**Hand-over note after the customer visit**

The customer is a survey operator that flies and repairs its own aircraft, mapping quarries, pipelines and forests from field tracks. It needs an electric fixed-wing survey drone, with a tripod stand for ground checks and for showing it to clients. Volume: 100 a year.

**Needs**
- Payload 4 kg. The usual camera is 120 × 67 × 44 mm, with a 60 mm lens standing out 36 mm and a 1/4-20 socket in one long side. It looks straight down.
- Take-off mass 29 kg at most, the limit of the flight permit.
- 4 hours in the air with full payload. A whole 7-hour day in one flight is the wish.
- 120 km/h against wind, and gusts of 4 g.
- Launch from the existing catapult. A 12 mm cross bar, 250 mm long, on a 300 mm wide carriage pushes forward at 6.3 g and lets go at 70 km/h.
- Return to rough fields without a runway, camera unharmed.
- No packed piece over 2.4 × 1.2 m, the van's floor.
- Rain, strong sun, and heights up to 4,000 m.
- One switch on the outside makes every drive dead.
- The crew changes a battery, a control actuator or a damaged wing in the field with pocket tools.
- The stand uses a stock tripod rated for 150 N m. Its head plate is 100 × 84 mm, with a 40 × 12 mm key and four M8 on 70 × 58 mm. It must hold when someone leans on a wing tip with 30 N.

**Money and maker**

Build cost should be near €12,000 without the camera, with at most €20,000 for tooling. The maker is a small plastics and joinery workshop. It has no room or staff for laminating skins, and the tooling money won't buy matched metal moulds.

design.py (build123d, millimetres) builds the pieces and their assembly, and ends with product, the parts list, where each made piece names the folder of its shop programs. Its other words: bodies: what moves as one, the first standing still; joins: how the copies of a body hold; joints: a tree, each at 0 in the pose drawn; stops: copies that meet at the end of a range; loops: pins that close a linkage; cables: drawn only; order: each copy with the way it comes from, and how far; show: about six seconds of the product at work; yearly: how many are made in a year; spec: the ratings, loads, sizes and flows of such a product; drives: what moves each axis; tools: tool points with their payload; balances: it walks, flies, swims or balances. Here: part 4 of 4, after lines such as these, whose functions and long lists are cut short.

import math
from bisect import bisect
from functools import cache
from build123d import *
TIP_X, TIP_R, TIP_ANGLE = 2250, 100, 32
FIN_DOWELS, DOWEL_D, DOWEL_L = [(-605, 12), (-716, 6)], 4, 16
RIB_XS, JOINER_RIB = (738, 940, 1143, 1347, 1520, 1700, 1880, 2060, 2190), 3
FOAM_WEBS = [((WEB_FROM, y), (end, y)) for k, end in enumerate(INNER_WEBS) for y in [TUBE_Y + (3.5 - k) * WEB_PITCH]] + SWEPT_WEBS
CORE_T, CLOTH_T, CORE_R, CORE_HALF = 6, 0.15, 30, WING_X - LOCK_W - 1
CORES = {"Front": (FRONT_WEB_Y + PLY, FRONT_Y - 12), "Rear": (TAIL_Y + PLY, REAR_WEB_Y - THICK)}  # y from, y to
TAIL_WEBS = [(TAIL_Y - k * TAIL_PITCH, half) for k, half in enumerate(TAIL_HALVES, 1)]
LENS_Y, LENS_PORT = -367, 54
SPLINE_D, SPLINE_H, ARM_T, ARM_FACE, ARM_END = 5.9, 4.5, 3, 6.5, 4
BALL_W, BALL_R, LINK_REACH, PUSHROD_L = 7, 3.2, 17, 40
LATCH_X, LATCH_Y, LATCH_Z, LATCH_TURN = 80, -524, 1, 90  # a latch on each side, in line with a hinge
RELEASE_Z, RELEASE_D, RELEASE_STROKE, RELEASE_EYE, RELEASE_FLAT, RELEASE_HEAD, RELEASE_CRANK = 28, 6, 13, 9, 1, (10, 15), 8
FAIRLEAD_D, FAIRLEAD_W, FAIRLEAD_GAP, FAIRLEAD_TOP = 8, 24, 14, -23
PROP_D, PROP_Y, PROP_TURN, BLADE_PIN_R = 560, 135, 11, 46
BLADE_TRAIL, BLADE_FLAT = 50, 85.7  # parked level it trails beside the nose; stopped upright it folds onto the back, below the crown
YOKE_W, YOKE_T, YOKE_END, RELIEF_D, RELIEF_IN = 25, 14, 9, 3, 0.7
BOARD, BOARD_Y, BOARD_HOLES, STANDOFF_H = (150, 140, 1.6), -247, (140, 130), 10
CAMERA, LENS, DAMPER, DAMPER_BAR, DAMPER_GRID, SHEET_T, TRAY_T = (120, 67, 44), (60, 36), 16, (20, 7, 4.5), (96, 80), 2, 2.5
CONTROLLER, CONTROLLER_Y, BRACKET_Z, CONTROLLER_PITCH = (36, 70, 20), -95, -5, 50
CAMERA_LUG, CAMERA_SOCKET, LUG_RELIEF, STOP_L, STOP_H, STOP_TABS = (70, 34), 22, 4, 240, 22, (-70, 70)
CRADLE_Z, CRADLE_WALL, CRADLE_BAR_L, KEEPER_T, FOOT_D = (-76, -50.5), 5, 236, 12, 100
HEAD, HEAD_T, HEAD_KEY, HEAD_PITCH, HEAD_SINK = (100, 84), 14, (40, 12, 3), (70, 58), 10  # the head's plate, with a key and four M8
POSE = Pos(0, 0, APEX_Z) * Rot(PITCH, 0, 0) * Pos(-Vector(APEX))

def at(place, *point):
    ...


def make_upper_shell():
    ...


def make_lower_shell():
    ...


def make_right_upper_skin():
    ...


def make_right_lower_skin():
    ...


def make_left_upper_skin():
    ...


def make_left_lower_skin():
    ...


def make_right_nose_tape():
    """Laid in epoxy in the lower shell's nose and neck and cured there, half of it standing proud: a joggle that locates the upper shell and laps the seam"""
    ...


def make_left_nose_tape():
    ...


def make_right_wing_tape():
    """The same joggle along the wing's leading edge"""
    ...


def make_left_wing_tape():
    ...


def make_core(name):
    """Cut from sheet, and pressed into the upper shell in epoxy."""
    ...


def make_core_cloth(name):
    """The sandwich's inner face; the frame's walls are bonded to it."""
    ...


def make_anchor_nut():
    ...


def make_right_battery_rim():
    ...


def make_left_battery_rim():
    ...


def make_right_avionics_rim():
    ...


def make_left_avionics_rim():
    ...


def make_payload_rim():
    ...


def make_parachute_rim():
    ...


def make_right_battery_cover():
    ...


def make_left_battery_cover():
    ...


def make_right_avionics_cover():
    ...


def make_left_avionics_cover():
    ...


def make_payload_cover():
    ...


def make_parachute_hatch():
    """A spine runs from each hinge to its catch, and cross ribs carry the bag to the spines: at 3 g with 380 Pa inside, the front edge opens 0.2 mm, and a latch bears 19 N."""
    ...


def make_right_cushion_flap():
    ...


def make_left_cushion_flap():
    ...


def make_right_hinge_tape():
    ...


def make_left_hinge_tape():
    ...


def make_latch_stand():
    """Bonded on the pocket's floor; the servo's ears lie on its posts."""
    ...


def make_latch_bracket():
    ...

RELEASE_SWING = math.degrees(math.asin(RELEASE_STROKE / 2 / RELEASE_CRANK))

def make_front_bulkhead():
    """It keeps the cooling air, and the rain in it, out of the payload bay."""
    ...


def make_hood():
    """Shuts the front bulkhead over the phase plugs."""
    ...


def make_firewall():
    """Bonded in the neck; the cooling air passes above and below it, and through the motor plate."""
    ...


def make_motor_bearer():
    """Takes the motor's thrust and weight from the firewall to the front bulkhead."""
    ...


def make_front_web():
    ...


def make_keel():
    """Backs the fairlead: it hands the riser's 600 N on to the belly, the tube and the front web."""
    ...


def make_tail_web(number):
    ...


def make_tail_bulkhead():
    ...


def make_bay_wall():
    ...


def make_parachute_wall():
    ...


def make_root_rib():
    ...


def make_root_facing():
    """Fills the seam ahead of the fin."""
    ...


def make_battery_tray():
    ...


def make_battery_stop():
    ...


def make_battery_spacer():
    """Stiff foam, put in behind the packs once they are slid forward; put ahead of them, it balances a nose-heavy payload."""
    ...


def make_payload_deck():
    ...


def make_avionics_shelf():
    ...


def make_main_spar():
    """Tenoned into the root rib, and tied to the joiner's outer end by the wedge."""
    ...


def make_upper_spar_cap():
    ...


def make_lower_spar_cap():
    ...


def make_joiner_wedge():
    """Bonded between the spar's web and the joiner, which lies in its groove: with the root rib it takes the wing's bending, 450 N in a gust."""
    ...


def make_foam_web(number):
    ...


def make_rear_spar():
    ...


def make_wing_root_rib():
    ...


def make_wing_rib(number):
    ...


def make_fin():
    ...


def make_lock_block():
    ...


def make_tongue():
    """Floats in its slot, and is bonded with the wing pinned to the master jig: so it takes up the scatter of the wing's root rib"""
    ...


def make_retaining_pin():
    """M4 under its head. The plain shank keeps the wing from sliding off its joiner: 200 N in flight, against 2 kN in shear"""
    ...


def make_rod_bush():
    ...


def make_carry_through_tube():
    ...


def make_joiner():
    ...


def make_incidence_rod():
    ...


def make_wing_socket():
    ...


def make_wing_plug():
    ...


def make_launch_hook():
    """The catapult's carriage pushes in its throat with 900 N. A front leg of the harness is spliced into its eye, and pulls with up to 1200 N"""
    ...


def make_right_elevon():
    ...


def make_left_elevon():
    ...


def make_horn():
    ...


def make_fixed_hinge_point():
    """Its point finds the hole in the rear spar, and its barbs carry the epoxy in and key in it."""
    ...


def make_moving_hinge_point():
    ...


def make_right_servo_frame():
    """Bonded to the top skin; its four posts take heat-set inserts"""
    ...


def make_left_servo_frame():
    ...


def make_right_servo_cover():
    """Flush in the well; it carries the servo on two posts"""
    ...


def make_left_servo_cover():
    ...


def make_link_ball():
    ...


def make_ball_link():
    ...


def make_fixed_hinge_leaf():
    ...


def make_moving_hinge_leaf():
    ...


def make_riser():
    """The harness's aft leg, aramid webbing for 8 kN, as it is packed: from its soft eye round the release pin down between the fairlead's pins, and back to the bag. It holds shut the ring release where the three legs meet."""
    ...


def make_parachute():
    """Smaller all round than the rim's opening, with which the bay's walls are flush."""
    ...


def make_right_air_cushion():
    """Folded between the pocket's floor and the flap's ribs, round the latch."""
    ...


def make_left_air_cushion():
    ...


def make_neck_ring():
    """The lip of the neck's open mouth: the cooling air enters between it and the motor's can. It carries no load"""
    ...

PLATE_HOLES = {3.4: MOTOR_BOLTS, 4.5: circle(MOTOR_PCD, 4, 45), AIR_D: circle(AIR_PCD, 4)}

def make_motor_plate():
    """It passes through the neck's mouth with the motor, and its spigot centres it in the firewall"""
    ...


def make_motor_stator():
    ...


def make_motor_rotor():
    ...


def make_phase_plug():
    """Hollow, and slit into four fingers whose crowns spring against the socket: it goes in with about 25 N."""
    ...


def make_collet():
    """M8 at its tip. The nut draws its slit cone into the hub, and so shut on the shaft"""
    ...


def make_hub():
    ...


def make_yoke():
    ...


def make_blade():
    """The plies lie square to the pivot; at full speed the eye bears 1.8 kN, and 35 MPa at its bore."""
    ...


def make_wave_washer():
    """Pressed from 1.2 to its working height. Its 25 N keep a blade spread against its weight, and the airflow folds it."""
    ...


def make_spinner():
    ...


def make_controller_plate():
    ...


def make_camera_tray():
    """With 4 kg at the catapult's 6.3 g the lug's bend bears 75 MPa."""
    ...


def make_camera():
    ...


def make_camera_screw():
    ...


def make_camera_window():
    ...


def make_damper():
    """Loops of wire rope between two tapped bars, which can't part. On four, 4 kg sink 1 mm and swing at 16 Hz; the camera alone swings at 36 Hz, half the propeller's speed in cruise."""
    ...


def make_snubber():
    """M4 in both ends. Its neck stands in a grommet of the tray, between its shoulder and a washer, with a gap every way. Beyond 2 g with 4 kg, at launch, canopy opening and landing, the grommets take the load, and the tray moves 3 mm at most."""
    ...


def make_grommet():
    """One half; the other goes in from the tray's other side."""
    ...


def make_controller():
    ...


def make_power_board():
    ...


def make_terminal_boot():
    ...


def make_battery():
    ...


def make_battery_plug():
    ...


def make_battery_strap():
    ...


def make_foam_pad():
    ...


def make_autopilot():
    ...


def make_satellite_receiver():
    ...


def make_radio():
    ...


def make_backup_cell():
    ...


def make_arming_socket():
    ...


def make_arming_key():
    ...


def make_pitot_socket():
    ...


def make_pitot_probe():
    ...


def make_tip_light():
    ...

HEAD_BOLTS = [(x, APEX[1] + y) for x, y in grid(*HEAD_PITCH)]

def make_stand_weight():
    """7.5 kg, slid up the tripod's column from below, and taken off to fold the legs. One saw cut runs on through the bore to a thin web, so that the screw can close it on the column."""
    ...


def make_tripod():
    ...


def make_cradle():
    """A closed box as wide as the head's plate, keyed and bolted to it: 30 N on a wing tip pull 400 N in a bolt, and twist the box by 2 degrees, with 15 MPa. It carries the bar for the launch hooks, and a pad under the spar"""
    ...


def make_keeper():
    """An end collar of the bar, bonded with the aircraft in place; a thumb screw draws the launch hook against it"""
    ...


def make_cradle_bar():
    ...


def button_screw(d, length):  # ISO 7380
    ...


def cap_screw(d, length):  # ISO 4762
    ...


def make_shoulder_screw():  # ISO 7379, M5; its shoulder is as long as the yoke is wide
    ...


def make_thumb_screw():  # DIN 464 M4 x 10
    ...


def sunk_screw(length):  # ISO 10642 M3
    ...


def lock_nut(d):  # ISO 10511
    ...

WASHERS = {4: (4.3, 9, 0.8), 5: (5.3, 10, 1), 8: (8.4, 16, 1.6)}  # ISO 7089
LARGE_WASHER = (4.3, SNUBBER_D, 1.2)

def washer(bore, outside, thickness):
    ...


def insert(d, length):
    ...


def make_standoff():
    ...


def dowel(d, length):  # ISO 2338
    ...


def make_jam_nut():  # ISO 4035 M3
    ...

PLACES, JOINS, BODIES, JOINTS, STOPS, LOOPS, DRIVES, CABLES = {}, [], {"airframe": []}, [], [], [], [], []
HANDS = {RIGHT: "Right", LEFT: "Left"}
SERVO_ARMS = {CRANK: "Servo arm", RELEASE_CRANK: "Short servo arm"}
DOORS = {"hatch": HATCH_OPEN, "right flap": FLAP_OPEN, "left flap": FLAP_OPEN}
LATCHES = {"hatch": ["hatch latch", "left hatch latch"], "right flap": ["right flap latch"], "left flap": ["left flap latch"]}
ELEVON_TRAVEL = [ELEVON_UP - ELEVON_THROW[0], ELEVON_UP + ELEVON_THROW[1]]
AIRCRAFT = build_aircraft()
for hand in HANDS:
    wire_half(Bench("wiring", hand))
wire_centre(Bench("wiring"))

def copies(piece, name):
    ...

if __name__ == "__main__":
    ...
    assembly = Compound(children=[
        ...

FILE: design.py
        *copies(make_jam_nut(), "Jam nut"),  # Jam nut
        *copies(make_ball_link(), "Ball link"),  # Ball link
        *copies(make_link_ball(), "Link ball"),  # Link ball
        *copies(button_screw(3, 10), "Button screw M3x10"),  # Button screw M3x10
        *copies(make_bay_wall(), "Bay wall"),  # Bay wall
        *copies(make_parachute_wall(), "Parachute wall"),  # Parachute wall
        *copies(make_keel(), "Keel"),  # Keel
        *copies(make_carry_through_tube(), "Carry-through tube"),  # Carry-through tube
        *copies(make_payload_deck(), "Payload deck"),  # Payload deck
        *copies(make_standoff(), "Standoff"),  # Standoff
        *copies(button_screw(3, 8), "Button screw M3x8"),  # Button screw M3x8
        *copies(make_damper(), "Damper"),  # Damper
        *copies(make_snubber(), "Snubber"),  # Snubber
        *copies(button_screw(4, 8), "Button screw M4x8"),  # Button screw M4x8
        *copies(make_power_board(), "Power board"),  # Power board
        *copies(make_terminal_boot(), "Terminal boot"),  # Terminal boot
        *copies(make_front_web(), "Front web"),  # Front web
        *copies(make_front_bulkhead(), "Front bulkhead"),  # Front bulkhead
        *copies(make_anchor_nut(), "Anchor nut"),  # Anchor nut
        *copies(make_tail_bulkhead(), "Tail bulkhead"),  # Tail bulkhead
        *copies(make_tail_web(1), "Tail web 1"),  # Tail web 1
        *copies(make_tail_web(2), "Tail web 2"),  # Tail web 2
        *copies(make_tail_web(3), "Tail web 3"),  # Tail web 3
        *copies(make_launch_hook(), "Launch hook"),  # Launch hook
        *copies(button_screw(4, 16), "Button screw M4x16"),  # Button screw M4x16
        *copies(make_battery_tray(), "Battery tray"),  # Battery tray
        *copies(make_battery_stop(), "Battery stop"),  # Battery stop
        *copies(make_avionics_shelf(), "Avionics shelf"),  # Avionics shelf
        *copies(make_root_rib(), "Root rib"),  # Root rib
        *copies(make_rod_bush(), "Rod bush"),  # Rod bush
        *copies(make_root_facing(), "Root facing"),  # Root facing
        *copies(make_wing_socket(), "Wing socket"),  # Wing socket
        *copies(dowel(DOWEL_D, DOWEL_L), "Dowel"),  # Dowel
        *copies(make_lock_block(), "Lock block"),  # Lock block
        *copies(insert(4, 6), "Insert M4"),  # Insert M4
        *copies(make_firewall(), "Firewall"),  # Firewall
        *copies(make_motor_bearer(), "Motor bearer"),  # Motor bearer
        *copies(make_controller_plate(), "Controller plate"),  # Controller plate
        *copies(make_controller(), "Controller"),  # Controller
        *copies(make_pitot_socket(), "Pitot socket"),  # Pitot socket
        *copies(make_foam_pad(), "Foam pad"),  # Foam pad
        *copies(make_autopilot(), "Autopilot"),  # Autopilot
        *copies(make_satellite_receiver(), "Satellite receiver"),  # Satellite receiver
        *copies(make_radio(), "Radio"),  # Radio
        *copies(make_backup_cell(), "Backup cell"),  # Backup cell
        *copies(make_lower_shell(), "Lower shell"),  # Lower shell
        *copies(make_right_battery_rim(), "Right battery rim"),  # Right battery rim
        *copies(make_left_battery_rim(), "Left battery rim"),  # Left battery rim
        *copies(make_payload_rim(), "Payload rim"),  # Payload rim
        *copies(make_right_avionics_rim(), "Right avionics rim"),  # Right avionics rim
        *copies(make_left_avionics_rim(), "Left avionics rim"),  # Left avionics rim
        *copies(make_parachute_rim(), "Parachute rim"),  # Parachute rim
        *copies(make_arming_socket(), "Arming socket"),  # Arming socket
        *copies(make_parachute_hatch(), "Parachute hatch"),  # Parachute hatch
        *copies(make_fixed_hinge_leaf(), "Fixed hinge leaf"),  # Fixed hinge leaf
        *copies(make_moving_hinge_leaf(), "Moving hinge leaf"),  # Moving hinge leaf
        *copies(make_latch_bracket(), "Latch bracket"),  # Latch bracket
        *copies(make_parachute(), "Parachute"),  # Parachute
        *copies(make_riser(), "Riser"),  # Riser
        *copies(make_neck_ring(), "Neck ring"),  # Neck ring
        *copies(make_upper_shell(), "Upper shell"),  # Upper shell
        *copies(make_core("Front"), "Front core"),  # Front core
        *copies(make_core_cloth("Front"), "Front core cloth"),  # Front core cloth
        *copies(make_core("Rear"), "Rear core"),  # Rear core
        *copies(make_core_cloth("Rear"), "Rear core cloth"),  # Rear core cloth
        *copies(make_right_nose_tape(), "Right nose tape"),  # Right nose tape
        *copies(make_left_nose_tape(), "Left nose tape"),  # Left nose tape
        *copies(make_motor_plate(), "Motor plate"),  # Motor plate
        *copies(make_motor_stator(), "Motor stator"),  # Motor stator
        *copies(make_motor_rotor(), "Motor rotor"),  # Motor rotor
        *copies(button_screw(4, 12), "Button screw M4x12"),  # Button screw M4x12
        *copies(cap_screw(3, 16), "Cap screw M3x16"),  # Cap screw M3x16
        *copies(make_phase_plug(), "Phase plug"),  # Phase plug
        *copies(make_hood(), "Hood"),  # Hood
        *copies(make_collet(), "Collet"),  # Collet
        *copies(make_hub(), "Hub"),  # Hub
        *copies(make_yoke(), "Yoke"),  # Yoke
        *copies(make_blade(), "Blade"),  # Blade
        *copies(make_wave_washer(), "Wave washer"),  # Wave washer
        *copies(make_shoulder_screw(), "Shoulder screw"),  # Shoulder screw
        *copies(washer(*WASHERS[5]), "Washer M5"),  # Washer M5
        *copies(lock_nut(5), "Lock nut M5"),  # Lock nut M5
        *copies(washer(*WASHERS[8]), "Washer M8"),  # Washer M8
        *copies(lock_nut(8), "Lock nut M8"),  # Lock nut M8
        *copies(make_spinner(), "Spinner"),  # Spinner
        *copies(cap_screw(3, 10), "Cap screw M3x10"),  # Cap screw M3x10
        *copies(make_fin(), "Fin"),  # Fin
        *copies(make_main_spar(), "Main spar"),  # Main spar
        *copies(make_wing_rib(1), "Wing rib 1"),  # Wing rib 1
        *copies(make_wing_rib(2), "Wing rib 2"),  # Wing rib 2
        *copies(make_wing_rib(3), "Wing rib 3"),  # Wing rib 3
        *copies(make_wing_rib(4), "Wing rib 4"),  # Wing rib 4
        *copies(make_wing_rib(5), "Wing rib 5"),  # Wing rib 5
        *copies(make_wing_rib(6), "Wing rib 6"),  # Wing rib 6
        *copies(make_wing_rib(7), "Wing rib 7"),  # Wing rib 7
        *copies(make_wing_rib(8), "Wing rib 8"),  # Wing rib 8
        *copies(make_wing_rib(9), "Wing rib 9"),  # Wing rib 9
        *copies(make_joiner_wedge(), "Joiner wedge"),  # Joiner wedge
        *copies(make_foam_web(1), "Foam web 1"),  # Foam web 1
        *copies(make_foam_web(2), "Foam web 2"),  # Foam web 2
        *copies(make_foam_web(3), "Foam web 3"),  # Foam web 3
        *copies(make_foam_web(4), "Foam web 4"),  # Foam web 4
        *copies(make_foam_web(5), "Foam web 5"),  # Foam web 5
        *copies(make_foam_web(6), "Foam web 6"),  # Foam web 6
        *copies(make_foam_web(7), "Foam web 7"),  # Foam web 7
        *copies(make_foam_web(8), "Foam web 8"),  # Foam web 8
        *copies(make_foam_web(9), "Foam web 9"),  # Foam web 9
        *copies(make_foam_web(10), "Foam web 10"),  # Foam web 10
        *copies(make_foam_web(11), "Foam web 11"),  # Foam web 11
        *copies(make_foam_web(12), "Foam web 12"),  # Foam web 12
        *copies(make_foam_web(13), "Foam web 13"),  # Foam web 13
        *copies(make_foam_web(14), "Foam web 14"),  # Foam web 14
        *copies(make_wing_root_rib(), "Wing root rib"),  # Wing root rib
        *copies(make_rear_spar(), "Rear spar"),  # Rear spar
        *copies(make_upper_spar_cap(), "Upper spar cap"),  # Upper spar cap
        *copies(make_lower_spar_cap(), "Lower spar cap"),  # Lower spar cap
        *copies(make_tongue(), "Tongue"),  # Tongue
        *copies(make_wing_plug(), "Wing plug"),  # Wing plug
        *copies(make_joiner(), "Joiner"),  # Joiner
        *copies(make_incidence_rod(), "Incidence rod"),  # Incidence rod
        *copies(make_right_lower_skin(), "Right lower skin"),  # Right lower skin
        *copies(make_right_wing_tape(), "Right wing tape"),  # Right wing tape
        *copies(make_latch_stand(), "Latch stand"),  # Latch stand
        *copies(make_right_cushion_flap(), "Right cushion flap"),  # Right cushion flap
        *copies(make_right_hinge_tape(), "Right hinge tape"),  # Right hinge tape
        *copies(make_right_upper_skin(), "Right upper skin"),  # Right upper skin
        *copies(make_right_air_cushion(), "Right air cushion"),  # Right air cushion
        *copies(make_right_servo_frame(), "Right servo frame"),  # Right servo frame
        *copies(insert(3, 4), "Insert M3"),  # Insert M3
        *copies(make_tip_light(), "Right tip light"),  # Right tip light
        *copies(make_right_elevon(), "Right elevon"),  # Right elevon
        *copies(make_horn(), "Horn"),  # Horn
        *copies(make_fixed_hinge_point(), "Fixed hinge point"),  # Fixed hinge point
        *copies(make_moving_hinge_point(), "Moving hinge point"),  # Moving hinge point
        *copies(make_right_servo_cover(), "Right servo cover"),  # Right servo cover
        *copies(sunk_screw(10), "Sunk screw M3x10"),  # Sunk screw M3x10
        *copies(make_retaining_pin(), "Retaining pin"),  # Retaining pin
        *copies(make_left_lower_skin(), "Left lower skin"),  # Left lower skin
        *copies(make_left_wing_tape(), "Left wing tape"),  # Left wing tape
        *copies(make_left_cushion_flap(), "Left cushion flap"),  # Left cushion flap
        *copies(make_left_hinge_tape(), "Left hinge tape"),  # Left hinge tape
        *copies(make_left_upper_skin(), "Left upper skin"),  # Left upper skin
        *copies(make_left_air_cushion(), "Left air cushion"),  # Left air cushion
        *copies(make_left_servo_frame(), "Left servo frame"),  # Left servo frame
        *copies(make_tip_light(), "Left tip light"),  # Left tip light
        *copies(make_left_elevon(), "Left elevon"),  # Left elevon
        *copies(make_left_servo_cover(), "Left servo cover"),  # Left servo cover
        *copies(make_camera_tray(), "Camera tray"),  # Camera tray
        *copies(make_grommet(), "Grommet"),  # Grommet
        *copies(make_camera(), "Camera"),  # Camera
        *copies(make_camera_screw(), "Camera screw"),  # Camera screw
        *copies(button_screw(4, 6), "Button screw M4x6"),  # Button screw M4x6
        *copies(washer(*LARGE_WASHER), "Large washer M4"),  # Large washer M4
        *copies(make_battery(), "Battery"),  # Battery
        *copies(make_battery_spacer(), "Battery spacer"),  # Battery spacer
        *copies(make_battery_plug(), "Battery plug"),  # Battery plug
        *copies(make_battery_strap(), "Battery strap"),  # Battery strap
        *copies(make_right_battery_cover(), "Right battery cover"),  # Right battery cover
        *copies(make_left_battery_cover(), "Left battery cover"),  # Left battery cover
        *copies(make_payload_cover(), "Payload cover"),  # Payload cover
        *copies(make_camera_window(), "Camera window"),  # Camera window
        *copies(make_right_avionics_cover(), "Right avionics cover"),  # Right avionics cover
        *copies(make_left_avionics_cover(), "Left avionics cover"),  # Left avionics cover
        *copies(make_pitot_probe(), "Pitot probe"),  # Pitot probe
        *copies(make_arming_key(), "Arming key"),  # Arming key
        *copies(make_cradle(), "Cradle"),  # Cradle
        *copies(cap_screw(8, 30), "Cap screw M8x30"),  # Cap screw M8x30
        *copies(make_cradle_bar(), "Cradle bar"),  # Cradle bar
        *copies(make_keeper(), "Keeper"),  # Keeper
        *copies(make_thumb_screw(), "Thumb screw"),  # Thumb screw
        *copies(make_tripod(), "Tripod"),  # Tripod
        *copies(make_stand_weight(), "Stand weight"),  # Stand weight
    ])


def made(material, finish, *names):
    return {name: {"folder": name.lower().replace(" ", "_"), "material": material, "finish": finish} for name in names}


def handed(*names):
    return [f"{hand} {name}" for name in names for hand in HANDS.values()]


def unit(name, material, finish, grams, *threads, **more):
    return {"bought": name, "material": material, "finish": finish, "grams": grams, **({"threads": list(threads)} if threads else {}), **more}


def thread(d, start, end, male=False):
    return {"male": male, "d": d, "pitch": {3: 0.5, 4: 0.7, 5: 0.8, 6.35: 1.27, 8: 1.25}[d], "from": list(start), "to": list(end)}


ORANGE, BLACK, WOOD, BRIGHT = "#ff6e00 paint", "black plastic", "birch", "aluminium"
SERVO = "digital servo 15 mm, steel gears, 7.4 V 3 A, 2 N m, 25-tooth spline, keyed plug-in lead"
MOTOR = "brushless outrunner motor 59 mm with shaft encoder, 190 rpm/V, 37 V 2200 W, 8 mm shaft"
PARACHUTE = "recovery parachute 14 m2 in its bag, with sprung pilot chute, shock absorber, ring release and three-leg aramid harness"
PIECES = {
    **made("PC-ABS", ORANGE, "Upper shell", "Lower shell", "Payload cover", *handed("upper skin", "lower skin", "battery cover", "avionics cover")),
    **made("PA12", ORANGE, "Parachute hatch", *handed("cushion flap", "servo cover")),
    **made("PC-ABS", "white plastic", "Payload rim", "Parachute rim", *handed("battery rim", "avionics rim")),
    **made("PA12", "white plastic", "Latch bracket", "Latch stand", "Pitot socket", "Hood", *handed("servo frame")),
    **made("PA12", BLACK, "Lock block", "Spinner", "Cradle", "Keeper"),
    **made("plywood", WOOD, "Front bulkhead", "Front web", "Rear web", "Tail bulkhead", "Bay wall", "Parachute wall", "Root rib", "Battery tray", "Battery stop", "Payload deck", "Avionics shelf",
           "Keel", "Firewall", "Motor bearer", "Main spar", "Joiner wedge", "Wing root rib", *(f"Wing rib {n}" for n in range(1, len(RIB_XS) + 1))),
    **made("plywood", ORANGE, "Root facing"),
    **made("spruce", ORANGE, *handed("elevon")),
    **made("spruce", "spruce", "Rear spar"),
    **made("phenolic laminate", BLACK, "Fin", "Blade"),
    **made("foam", "grey", "Foam pad", "Battery spacer", *(f"Foam web {n}" for n in range(1, len(FOAM_WEBS) + 1)), *(f"Tail web {n}" for n in range(1, len(TAIL_WEBS) + 1))),
    **made("aluminium 6061-T6", BRIGHT, "Tongue", "Horn", "Launch hook", "Rod bush", "Motor plate", "Hub", "Yoke", "Riser fork", "Snubber"),
    **made("aluminium 6061-T6", ORANGE, "Neck ring"),
    **made("aluminium 7075-T6", BRIGHT, "Collet"),
    **made("aluminium 6061-T6", "black anodised aluminium", "Retaining pin"),
    **made("aluminium 5052-H32", BRIGHT, "Controller plate", "Camera tray"),
    **made("stainless steel 303", "stainless steel", "Release pin"),
    **made("steel", "zinc steel", "Stand weight"),
    **made("FR4", "green", "Power board"),
    "Carry-through tube": unit("carbon fibre tube 34 x 30.2, 934 long", "carbon fibre", "black", 280),
    "Joiner": unit("carbon fibre tube 30 x 26, 976 long", "carbon fibre", "black", 269),
    "Incidence rod": unit("carbon fibre tube 12 x 8, 295 long", "carbon fibre", "black", 29),
    "Cradle bar": unit("carbon fibre tube 12 x 8, 236 long", "carbon fibre", "black", 23),
    **{name: unit("carbon fibre strip 10 x 1.5, 1800 long", "carbon fibre", "black", 42) for name in ("Upper spar cap", "Lower spar cap")},
    **{name: unit("glass fibre tape 25 x 0.5, in epoxy, 550 long", "fabric", "white", 10, flexible=True) for name in handed("nose tape")},
    **{name: unit("glass fibre tape 25 x 0.5, in epoxy, 1750 long", "fabric", "white", 37, flexible=True) for name in handed("wing tape")},
    **{f"{name} core": unit(f"rigid PVC foam core sheet 6 mm, 48 kg/m3, {2 * CORE_HALF} x {y1 - y0}", "foam", "grey", grams) for (name, (y0, y1)), grams in zip(CORES.items(), (71, 67))},
    **{f"{name} core cloth": unit(f"glass fibre cloth 110 g/m2, in epoxy, {2 * CORE_HALF} x {y1 - y0}", "fabric", "white", grams, flexible=True) for (name, (y0, y1)), grams in zip(CORES.items(), (54, 51))},
    **{name: unit("self-adhesive hinge tape 25 x 0.15, 160 long", "PET", "#ff6e00 plastic", 0.8, flexible=True) for name in handed("hinge tape")},
    "Servo case": unit(SERVO, "aluminium", "black", 38),
    "Servo output": unit(SERVO, "steel", "steel", 2, thread(3, (0, 0, SPLINE_H), (0, 0, -1.5))),
    **{name: unit(f"servo arm {r} mm, 25-tooth spline, M3", "aluminium", BRIGHT, grams, thread(3, (r, 0, ARM_FACE), (r, 0, ARM_FACE - ARM_T))) for (r, name), grams in zip(SERVO_ARMS.items(), (2.2, 1.3))},
    "Ball link": unit("ball link M3", "PA6", BLACK, 0.5, thread(3, (LINK_REACH, 0, 0), (LINK_REACH - 11, 0, 0))),
    "Link ball": unit("ball link M3", "brass", "brass", 0.9),
    **{name: unit("pinned hinge point 4 mm, barbed", "PA6", "white plastic", 0.3) for name in ("Fixed hinge point", "Moving hinge point")},
    **{name: unit("pinned hatch hinge 20 x 36", "PA6", "white plastic", 0.9) for name in ("Fixed hinge leaf", "Moving hinge leaf")},
    "Motor stator": unit(MOTOR, "aluminium", "black", 480, *(thread(4, (x, y, 0), (x, y, 7)) for x, y in PLATE_HOLES[4.5])),
    "Motor rotor": unit(MOTOR, "steel", "black", 280),
    "Phase plug": unit("bullet plug 6 mm, 120 A, sleeved", "brass", "black", 4),
    "Shoulder screw": unit("shoulder screw 6 x 25, M5, ISO 7379, 12.9", "steel", "blackened steel", 9.3, thread(5, (0, 0, -YOKE_W - 2.4), (0, 0, -YOKE_W - 9.5), True)),
    "Wave washer": unit("wave spring washer 6.2 x 12 x 0.15, for 6 mm shaft, 25 N", "stainless spring steel 301", "stainless steel", 0.1, flexible=True),
    "Thumb screw": unit("knurled thumb screw M4 x 10, DIN 464", "stainless steel", "stainless steel", 8.5, thread(4, (0, 0, 0), (0, 0, -10), True)),
    "Controller": unit("sealed brushless motor controller 12S 100 A, with brake, encoder input and propeller parking, speed governor and input current limit", "aluminium", "black", 110, *(thread(3, (0, way * CONTROLLER_PITCH / 2, 0), (0, way * CONTROLLER_PITCH / 2, 5.5)) for way in (1, -1))),
    "Battery": unit("lithium-polymer pack 37 V 13 Ah, with protection board, thermistor and XT60 socket", "PVC", "blue plastic", 1990),
    "Battery plug": unit("XT60 plug with in-line blade fuse, 40 A 58 V", "PA6", "yellow plastic", 12),
    "Battery strap": unit("hook-and-loop strap 50 x 900", "webbing", "black", 30, flexible=True),
    "Wing socket": unit("blind-mate socket, 9 poles, 7.5 A", "PA6", BLACK, 8),
    "Wing plug": unit("blind-mate plug, 9 poles, 7.5 A", "PA6", BLACK, 9),
    "Arming socket": unit("AS150U panel socket 70 A, with four signal pins", "PA6", BLACK, 16),
    "Arming key": unit("AS150U anti-spark loop plug with fuse 70 A 58 V and two loops on its signal pins, the stop and main switch", "PA6", "red plastic", 26),
    "Autopilot": unit("autopilot with inertial, air-data and compass sensors and a standby input, 5 V 3 W", "ABS", BLACK, 75),
    "Satellite receiver": unit("GNSS receiver with patch aerial, 5 V 0.5 W", "ABS", BLACK, 35),
    "Radio": unit("telemetry radio modem with aerial, 5 to 8 V 5 W", "aluminium", "grey", 90),
    "Backup cell": unit("lithium iron phosphate pack 6.6 V 1.1 Ah 30 A, with protection board and thermistor", "PVC", "blue plastic", 90),
    "Pitot probe": unit("pitot-static probe on an 8 mm mast", "aluminium", BRIGHT, 12),
    "Right tip light": unit("LED navigation light, green, 7.4 V 0.5 W", "PC", "green plastic", 1),
    "Left tip light": unit("LED navigation light, red, 7.4 V 0.5 W", "PC", "red plastic", 1),
    "Camera": unit("mapping camera 61 MP with 35 mm lens, 12 to 50 V 6 W", "aluminium", "black", 650, thread(6.35, (0, -CAMERA[1] / 2, -CAMERA_SOCKET), (0, 6.5 - CAMERA[1] / 2, -CAMERA_SOCKET))),
    "Camera screw": unit("camera screw 1/4-20", "stainless steel", "stainless steel", 9, thread(6.35, (0, 0, 0), (0, 0, -7), True)),
    "Camera window": unit("optical glass window 62 x 2", "glass", "clear", 15),
    "Damper": unit("compact wire-rope isolator 16 high, 10 N/mm, two M4 holes", "aluminium", BRIGHT, 4, *(thread(4, (0, 0, z), (0, 0, z + way * DAMPER_BAR[2])) for z, way in ((0, 1), (DAMPER, -1)))),
    "Grommet": unit("two-piece rubber snubbing grommet for a 15 mm hole, 11 bore, one half", "rubber", "black rubber", 0.6),
    "Large washer M4": unit("large washer M4, 16 x 1.2", "steel", "zinc steel", 1.8),
    "Terminal boot": unit("silicone terminal boot for an M5 lug and a 5 mm lead", "silicone", "black rubber", 1.2),
    "Anchor nut": unit("bonded self-locking anchor nut M3, with a locating collar", "stainless steel", "stainless steel", 1.4, thread(3, (0, 0, 1), (0, 0, -4))),
    "Standoff": unit("hexagon standoff M3 x 10, female-female, 5.5 across flats, brass", "brass", "brass", 1.8, thread(3, (0, 0, 0), (0, 0, 5)), thread(3, (0, 0, STANDOFF_H), (0, 0, 5))),
    "Parachute": unit(PARACHUTE, "fabric", "white", 1100),
    "Riser": unit(PARACHUTE, "fabric", "yellow", 5, flexible=True),
    # The aircraft hangs and lands on its back: the flaps fall open, and the cushions swell straight down on both sides of the centre of gravity, from 270 ahead of it to 320 behind.
    **{name: unit("landing air cushion 590 x 300 x 200, folded, with blower 7.4 V 15 W", "fabric", "grey", 200) for name in handed("air cushion")},
    "Tripod": unit("heavy tripod with toothed tilt head and a keyed plate with four M8, for 40 kg and 150 N m", "aluminium", "black", 4000,
                   *(thread(8, at(POSE, *bolt, CRADLE_Z[0]), at(POSE, *bolt, CRADLE_Z[0] - HEAD_T)) for bolt in HEAD_BOLTS)),
    # Screws in plain metal threads take thread-locker
    **{f"Button screw {size}": {"bought": f"ISO7380 {size}"} for size in ("M3x6", "M3x8", "M3x10", "M4x6", "M4x8", "M4x12", "M4x16", "M4x20")},
    **{f"Cap screw {size}": {"bought": f"ISO4762 {size}"} for size in ("M3x10", "M3x16", "M8x30")},
    **{f"Lock nut M{d}": {"bought": f"ISO10511 M{d}"} for d in WASHERS},
    **{f"Washer M{d}": {"bought": f"ISO7089 M{d}"} for d in WASHERS},
    **{f"Insert M{d}": {"bought": f"INSERT M{d}x{length}"} for d, length in ((3, 4), (4, 6))},
    "Sunk screw M3x10": {"bought": "ISO10642 M3x10"},
    "Tapping screw": {"bought": "TAPPING 2.2x6.5"},
    "Dowel": {"bought": f"ISO2338 {DOWEL_D}x{DOWEL_L}"},
    "Fairlead pin": {"bought": f"ISO2338 {FAIRLEAD_D}x{FAIRLEAD_W}"},
    "Jam nut": {"bought": "ISO4035 M3"},
    "Pushrod": {"bought": f"ROD M3x{PUSHROD_L}"},
}

product = {
    "name": "Survey flying wing",
    "yearly": 100,
    "pieces": PIECES,
    "bodies": BODIES,
    "joins": JOINS,
    "joints": JOINTS,
    "stops": STOPS,
    "loops": LOOPS,
    "drives": DRIVES,
    "tools": [{"on": "Camera tray-1", "at": AIRCRAFT.point(Vector(0, LENS_Y, 0)), "payload_kg": 4}],
    "balances": True,
    # 37 V, 10 A in cruise and 60 A at most (the controller's limit; up to 90 A in the phases): four packs in parallel, charged alike, each by a 40 A fuse and two 12 AWG leads to an XT60 on the power board;
    #   from its shunt and two screw terminals by 10 AWG through the arming key, which is the stop and holds a 70 A fuse, to the controller, and by three plugged phases to the motor.
    #   The controller governs the propeller to 6000 rpm, and takes its command by the throttle lead. Before the hatch opens it brakes the propeller and parks it level, by the motor's encoder, which it feeds through the encoder's lead.
    # 37 V switched, 4 A: one of the arming key's two signal loops turns on a fused MOSFET, which feeds all four regulators and the camera's fused lead. With the key out every drive, blower and light is dead, and nothing drains the packs.
    #   For packing and checks a service plug with the two loops alone stands in for the key, and the motor stays dead.
    # 7.4 V, 3 A, from a fused step-down regulator for each wing, by its loom and plug: elevon servo and tip light; and through a diode and a fuse, once the elevons are at rest, flap latch and cushion blower.
    # 7.4 V, 3 A, from a third regulator that feeds nothing in the wings: both hatch latches, release servo, radio and the autopilot's standby input, each on its own fuse.
    #   Each servo has its own driver and encoder. A rail bears one stalled servo, so the latches, blowers and release on it are worked in turn; the two hatch latches share a signal, and the backup cell helps if both stall.
    # 5 V, 3 A, from a fourth regulator: the autopilot by its loom, and the satellite receiver from the autopilot. The pitot probe's two hoses, total and static, go to the autopilot.
    # 6.6 V, from the backup cell, through a fuse and the arming key's other signal loop, so that it is off while the key is out. If a regulator or the packs fail, diodes pass it to the third rail
    #   and to both wings' flap latches and blowers. The packs keep it charged, and the autopilot reads its voltage.
    "cables": CABLES,
    "order": AIRCRAFT.steps,
    "show": [
        {"move": {"propeller": 720, "right elevon servo": ELEVON_TRAVEL[1], "left elevon servo": ELEVON_TRAVEL[0]}, "seconds": 1.2, "steady": True},
        {"move": {"propeller": 1440, "right elevon servo": ELEVON_TRAVEL[0], "left elevon servo": ELEVON_TRAVEL[1]}, "seconds": 1.2, "steady": True},
        {"move": {"propeller": 1800 + PROP_TURN, "right elevon servo": 0, "left elevon servo": 0}, "seconds": 1},
        {"move": {"blade 1": BLADE_TRAIL, "blade 2": BLADE_TRAIL, **{name: -LATCH_TURN for names in LATCHES.values() for name in names}}, "seconds": 0.8},
        {"move": DOORS, "seconds": 1.2},
        {"move": {"release servo": round(-2 * RELEASE_SWING, 1)}, "seconds": 0.6},
    ],
    "spec": {
        "size": [2 * TIP_X, None, None], "grams": 29000 + 4000 + 7500, "volts": 37, "watts": 2200,  # the take-off mass, an estimate for the tripod, and the stand's weight
        "loads": [{"joint": f"{hand.lower()} elevon", "newton_metres": 0.5} for hand in HANDS.values()],  # full throw at 120 km/h
        "work": [{"drive": "release servo", "by": "motor", "out": "release pin", "travel": RELEASE_STROKE, "newtons": 100, "rated": 1000}],  # friction while the canopy drags in the wind after touchdown
    },
}
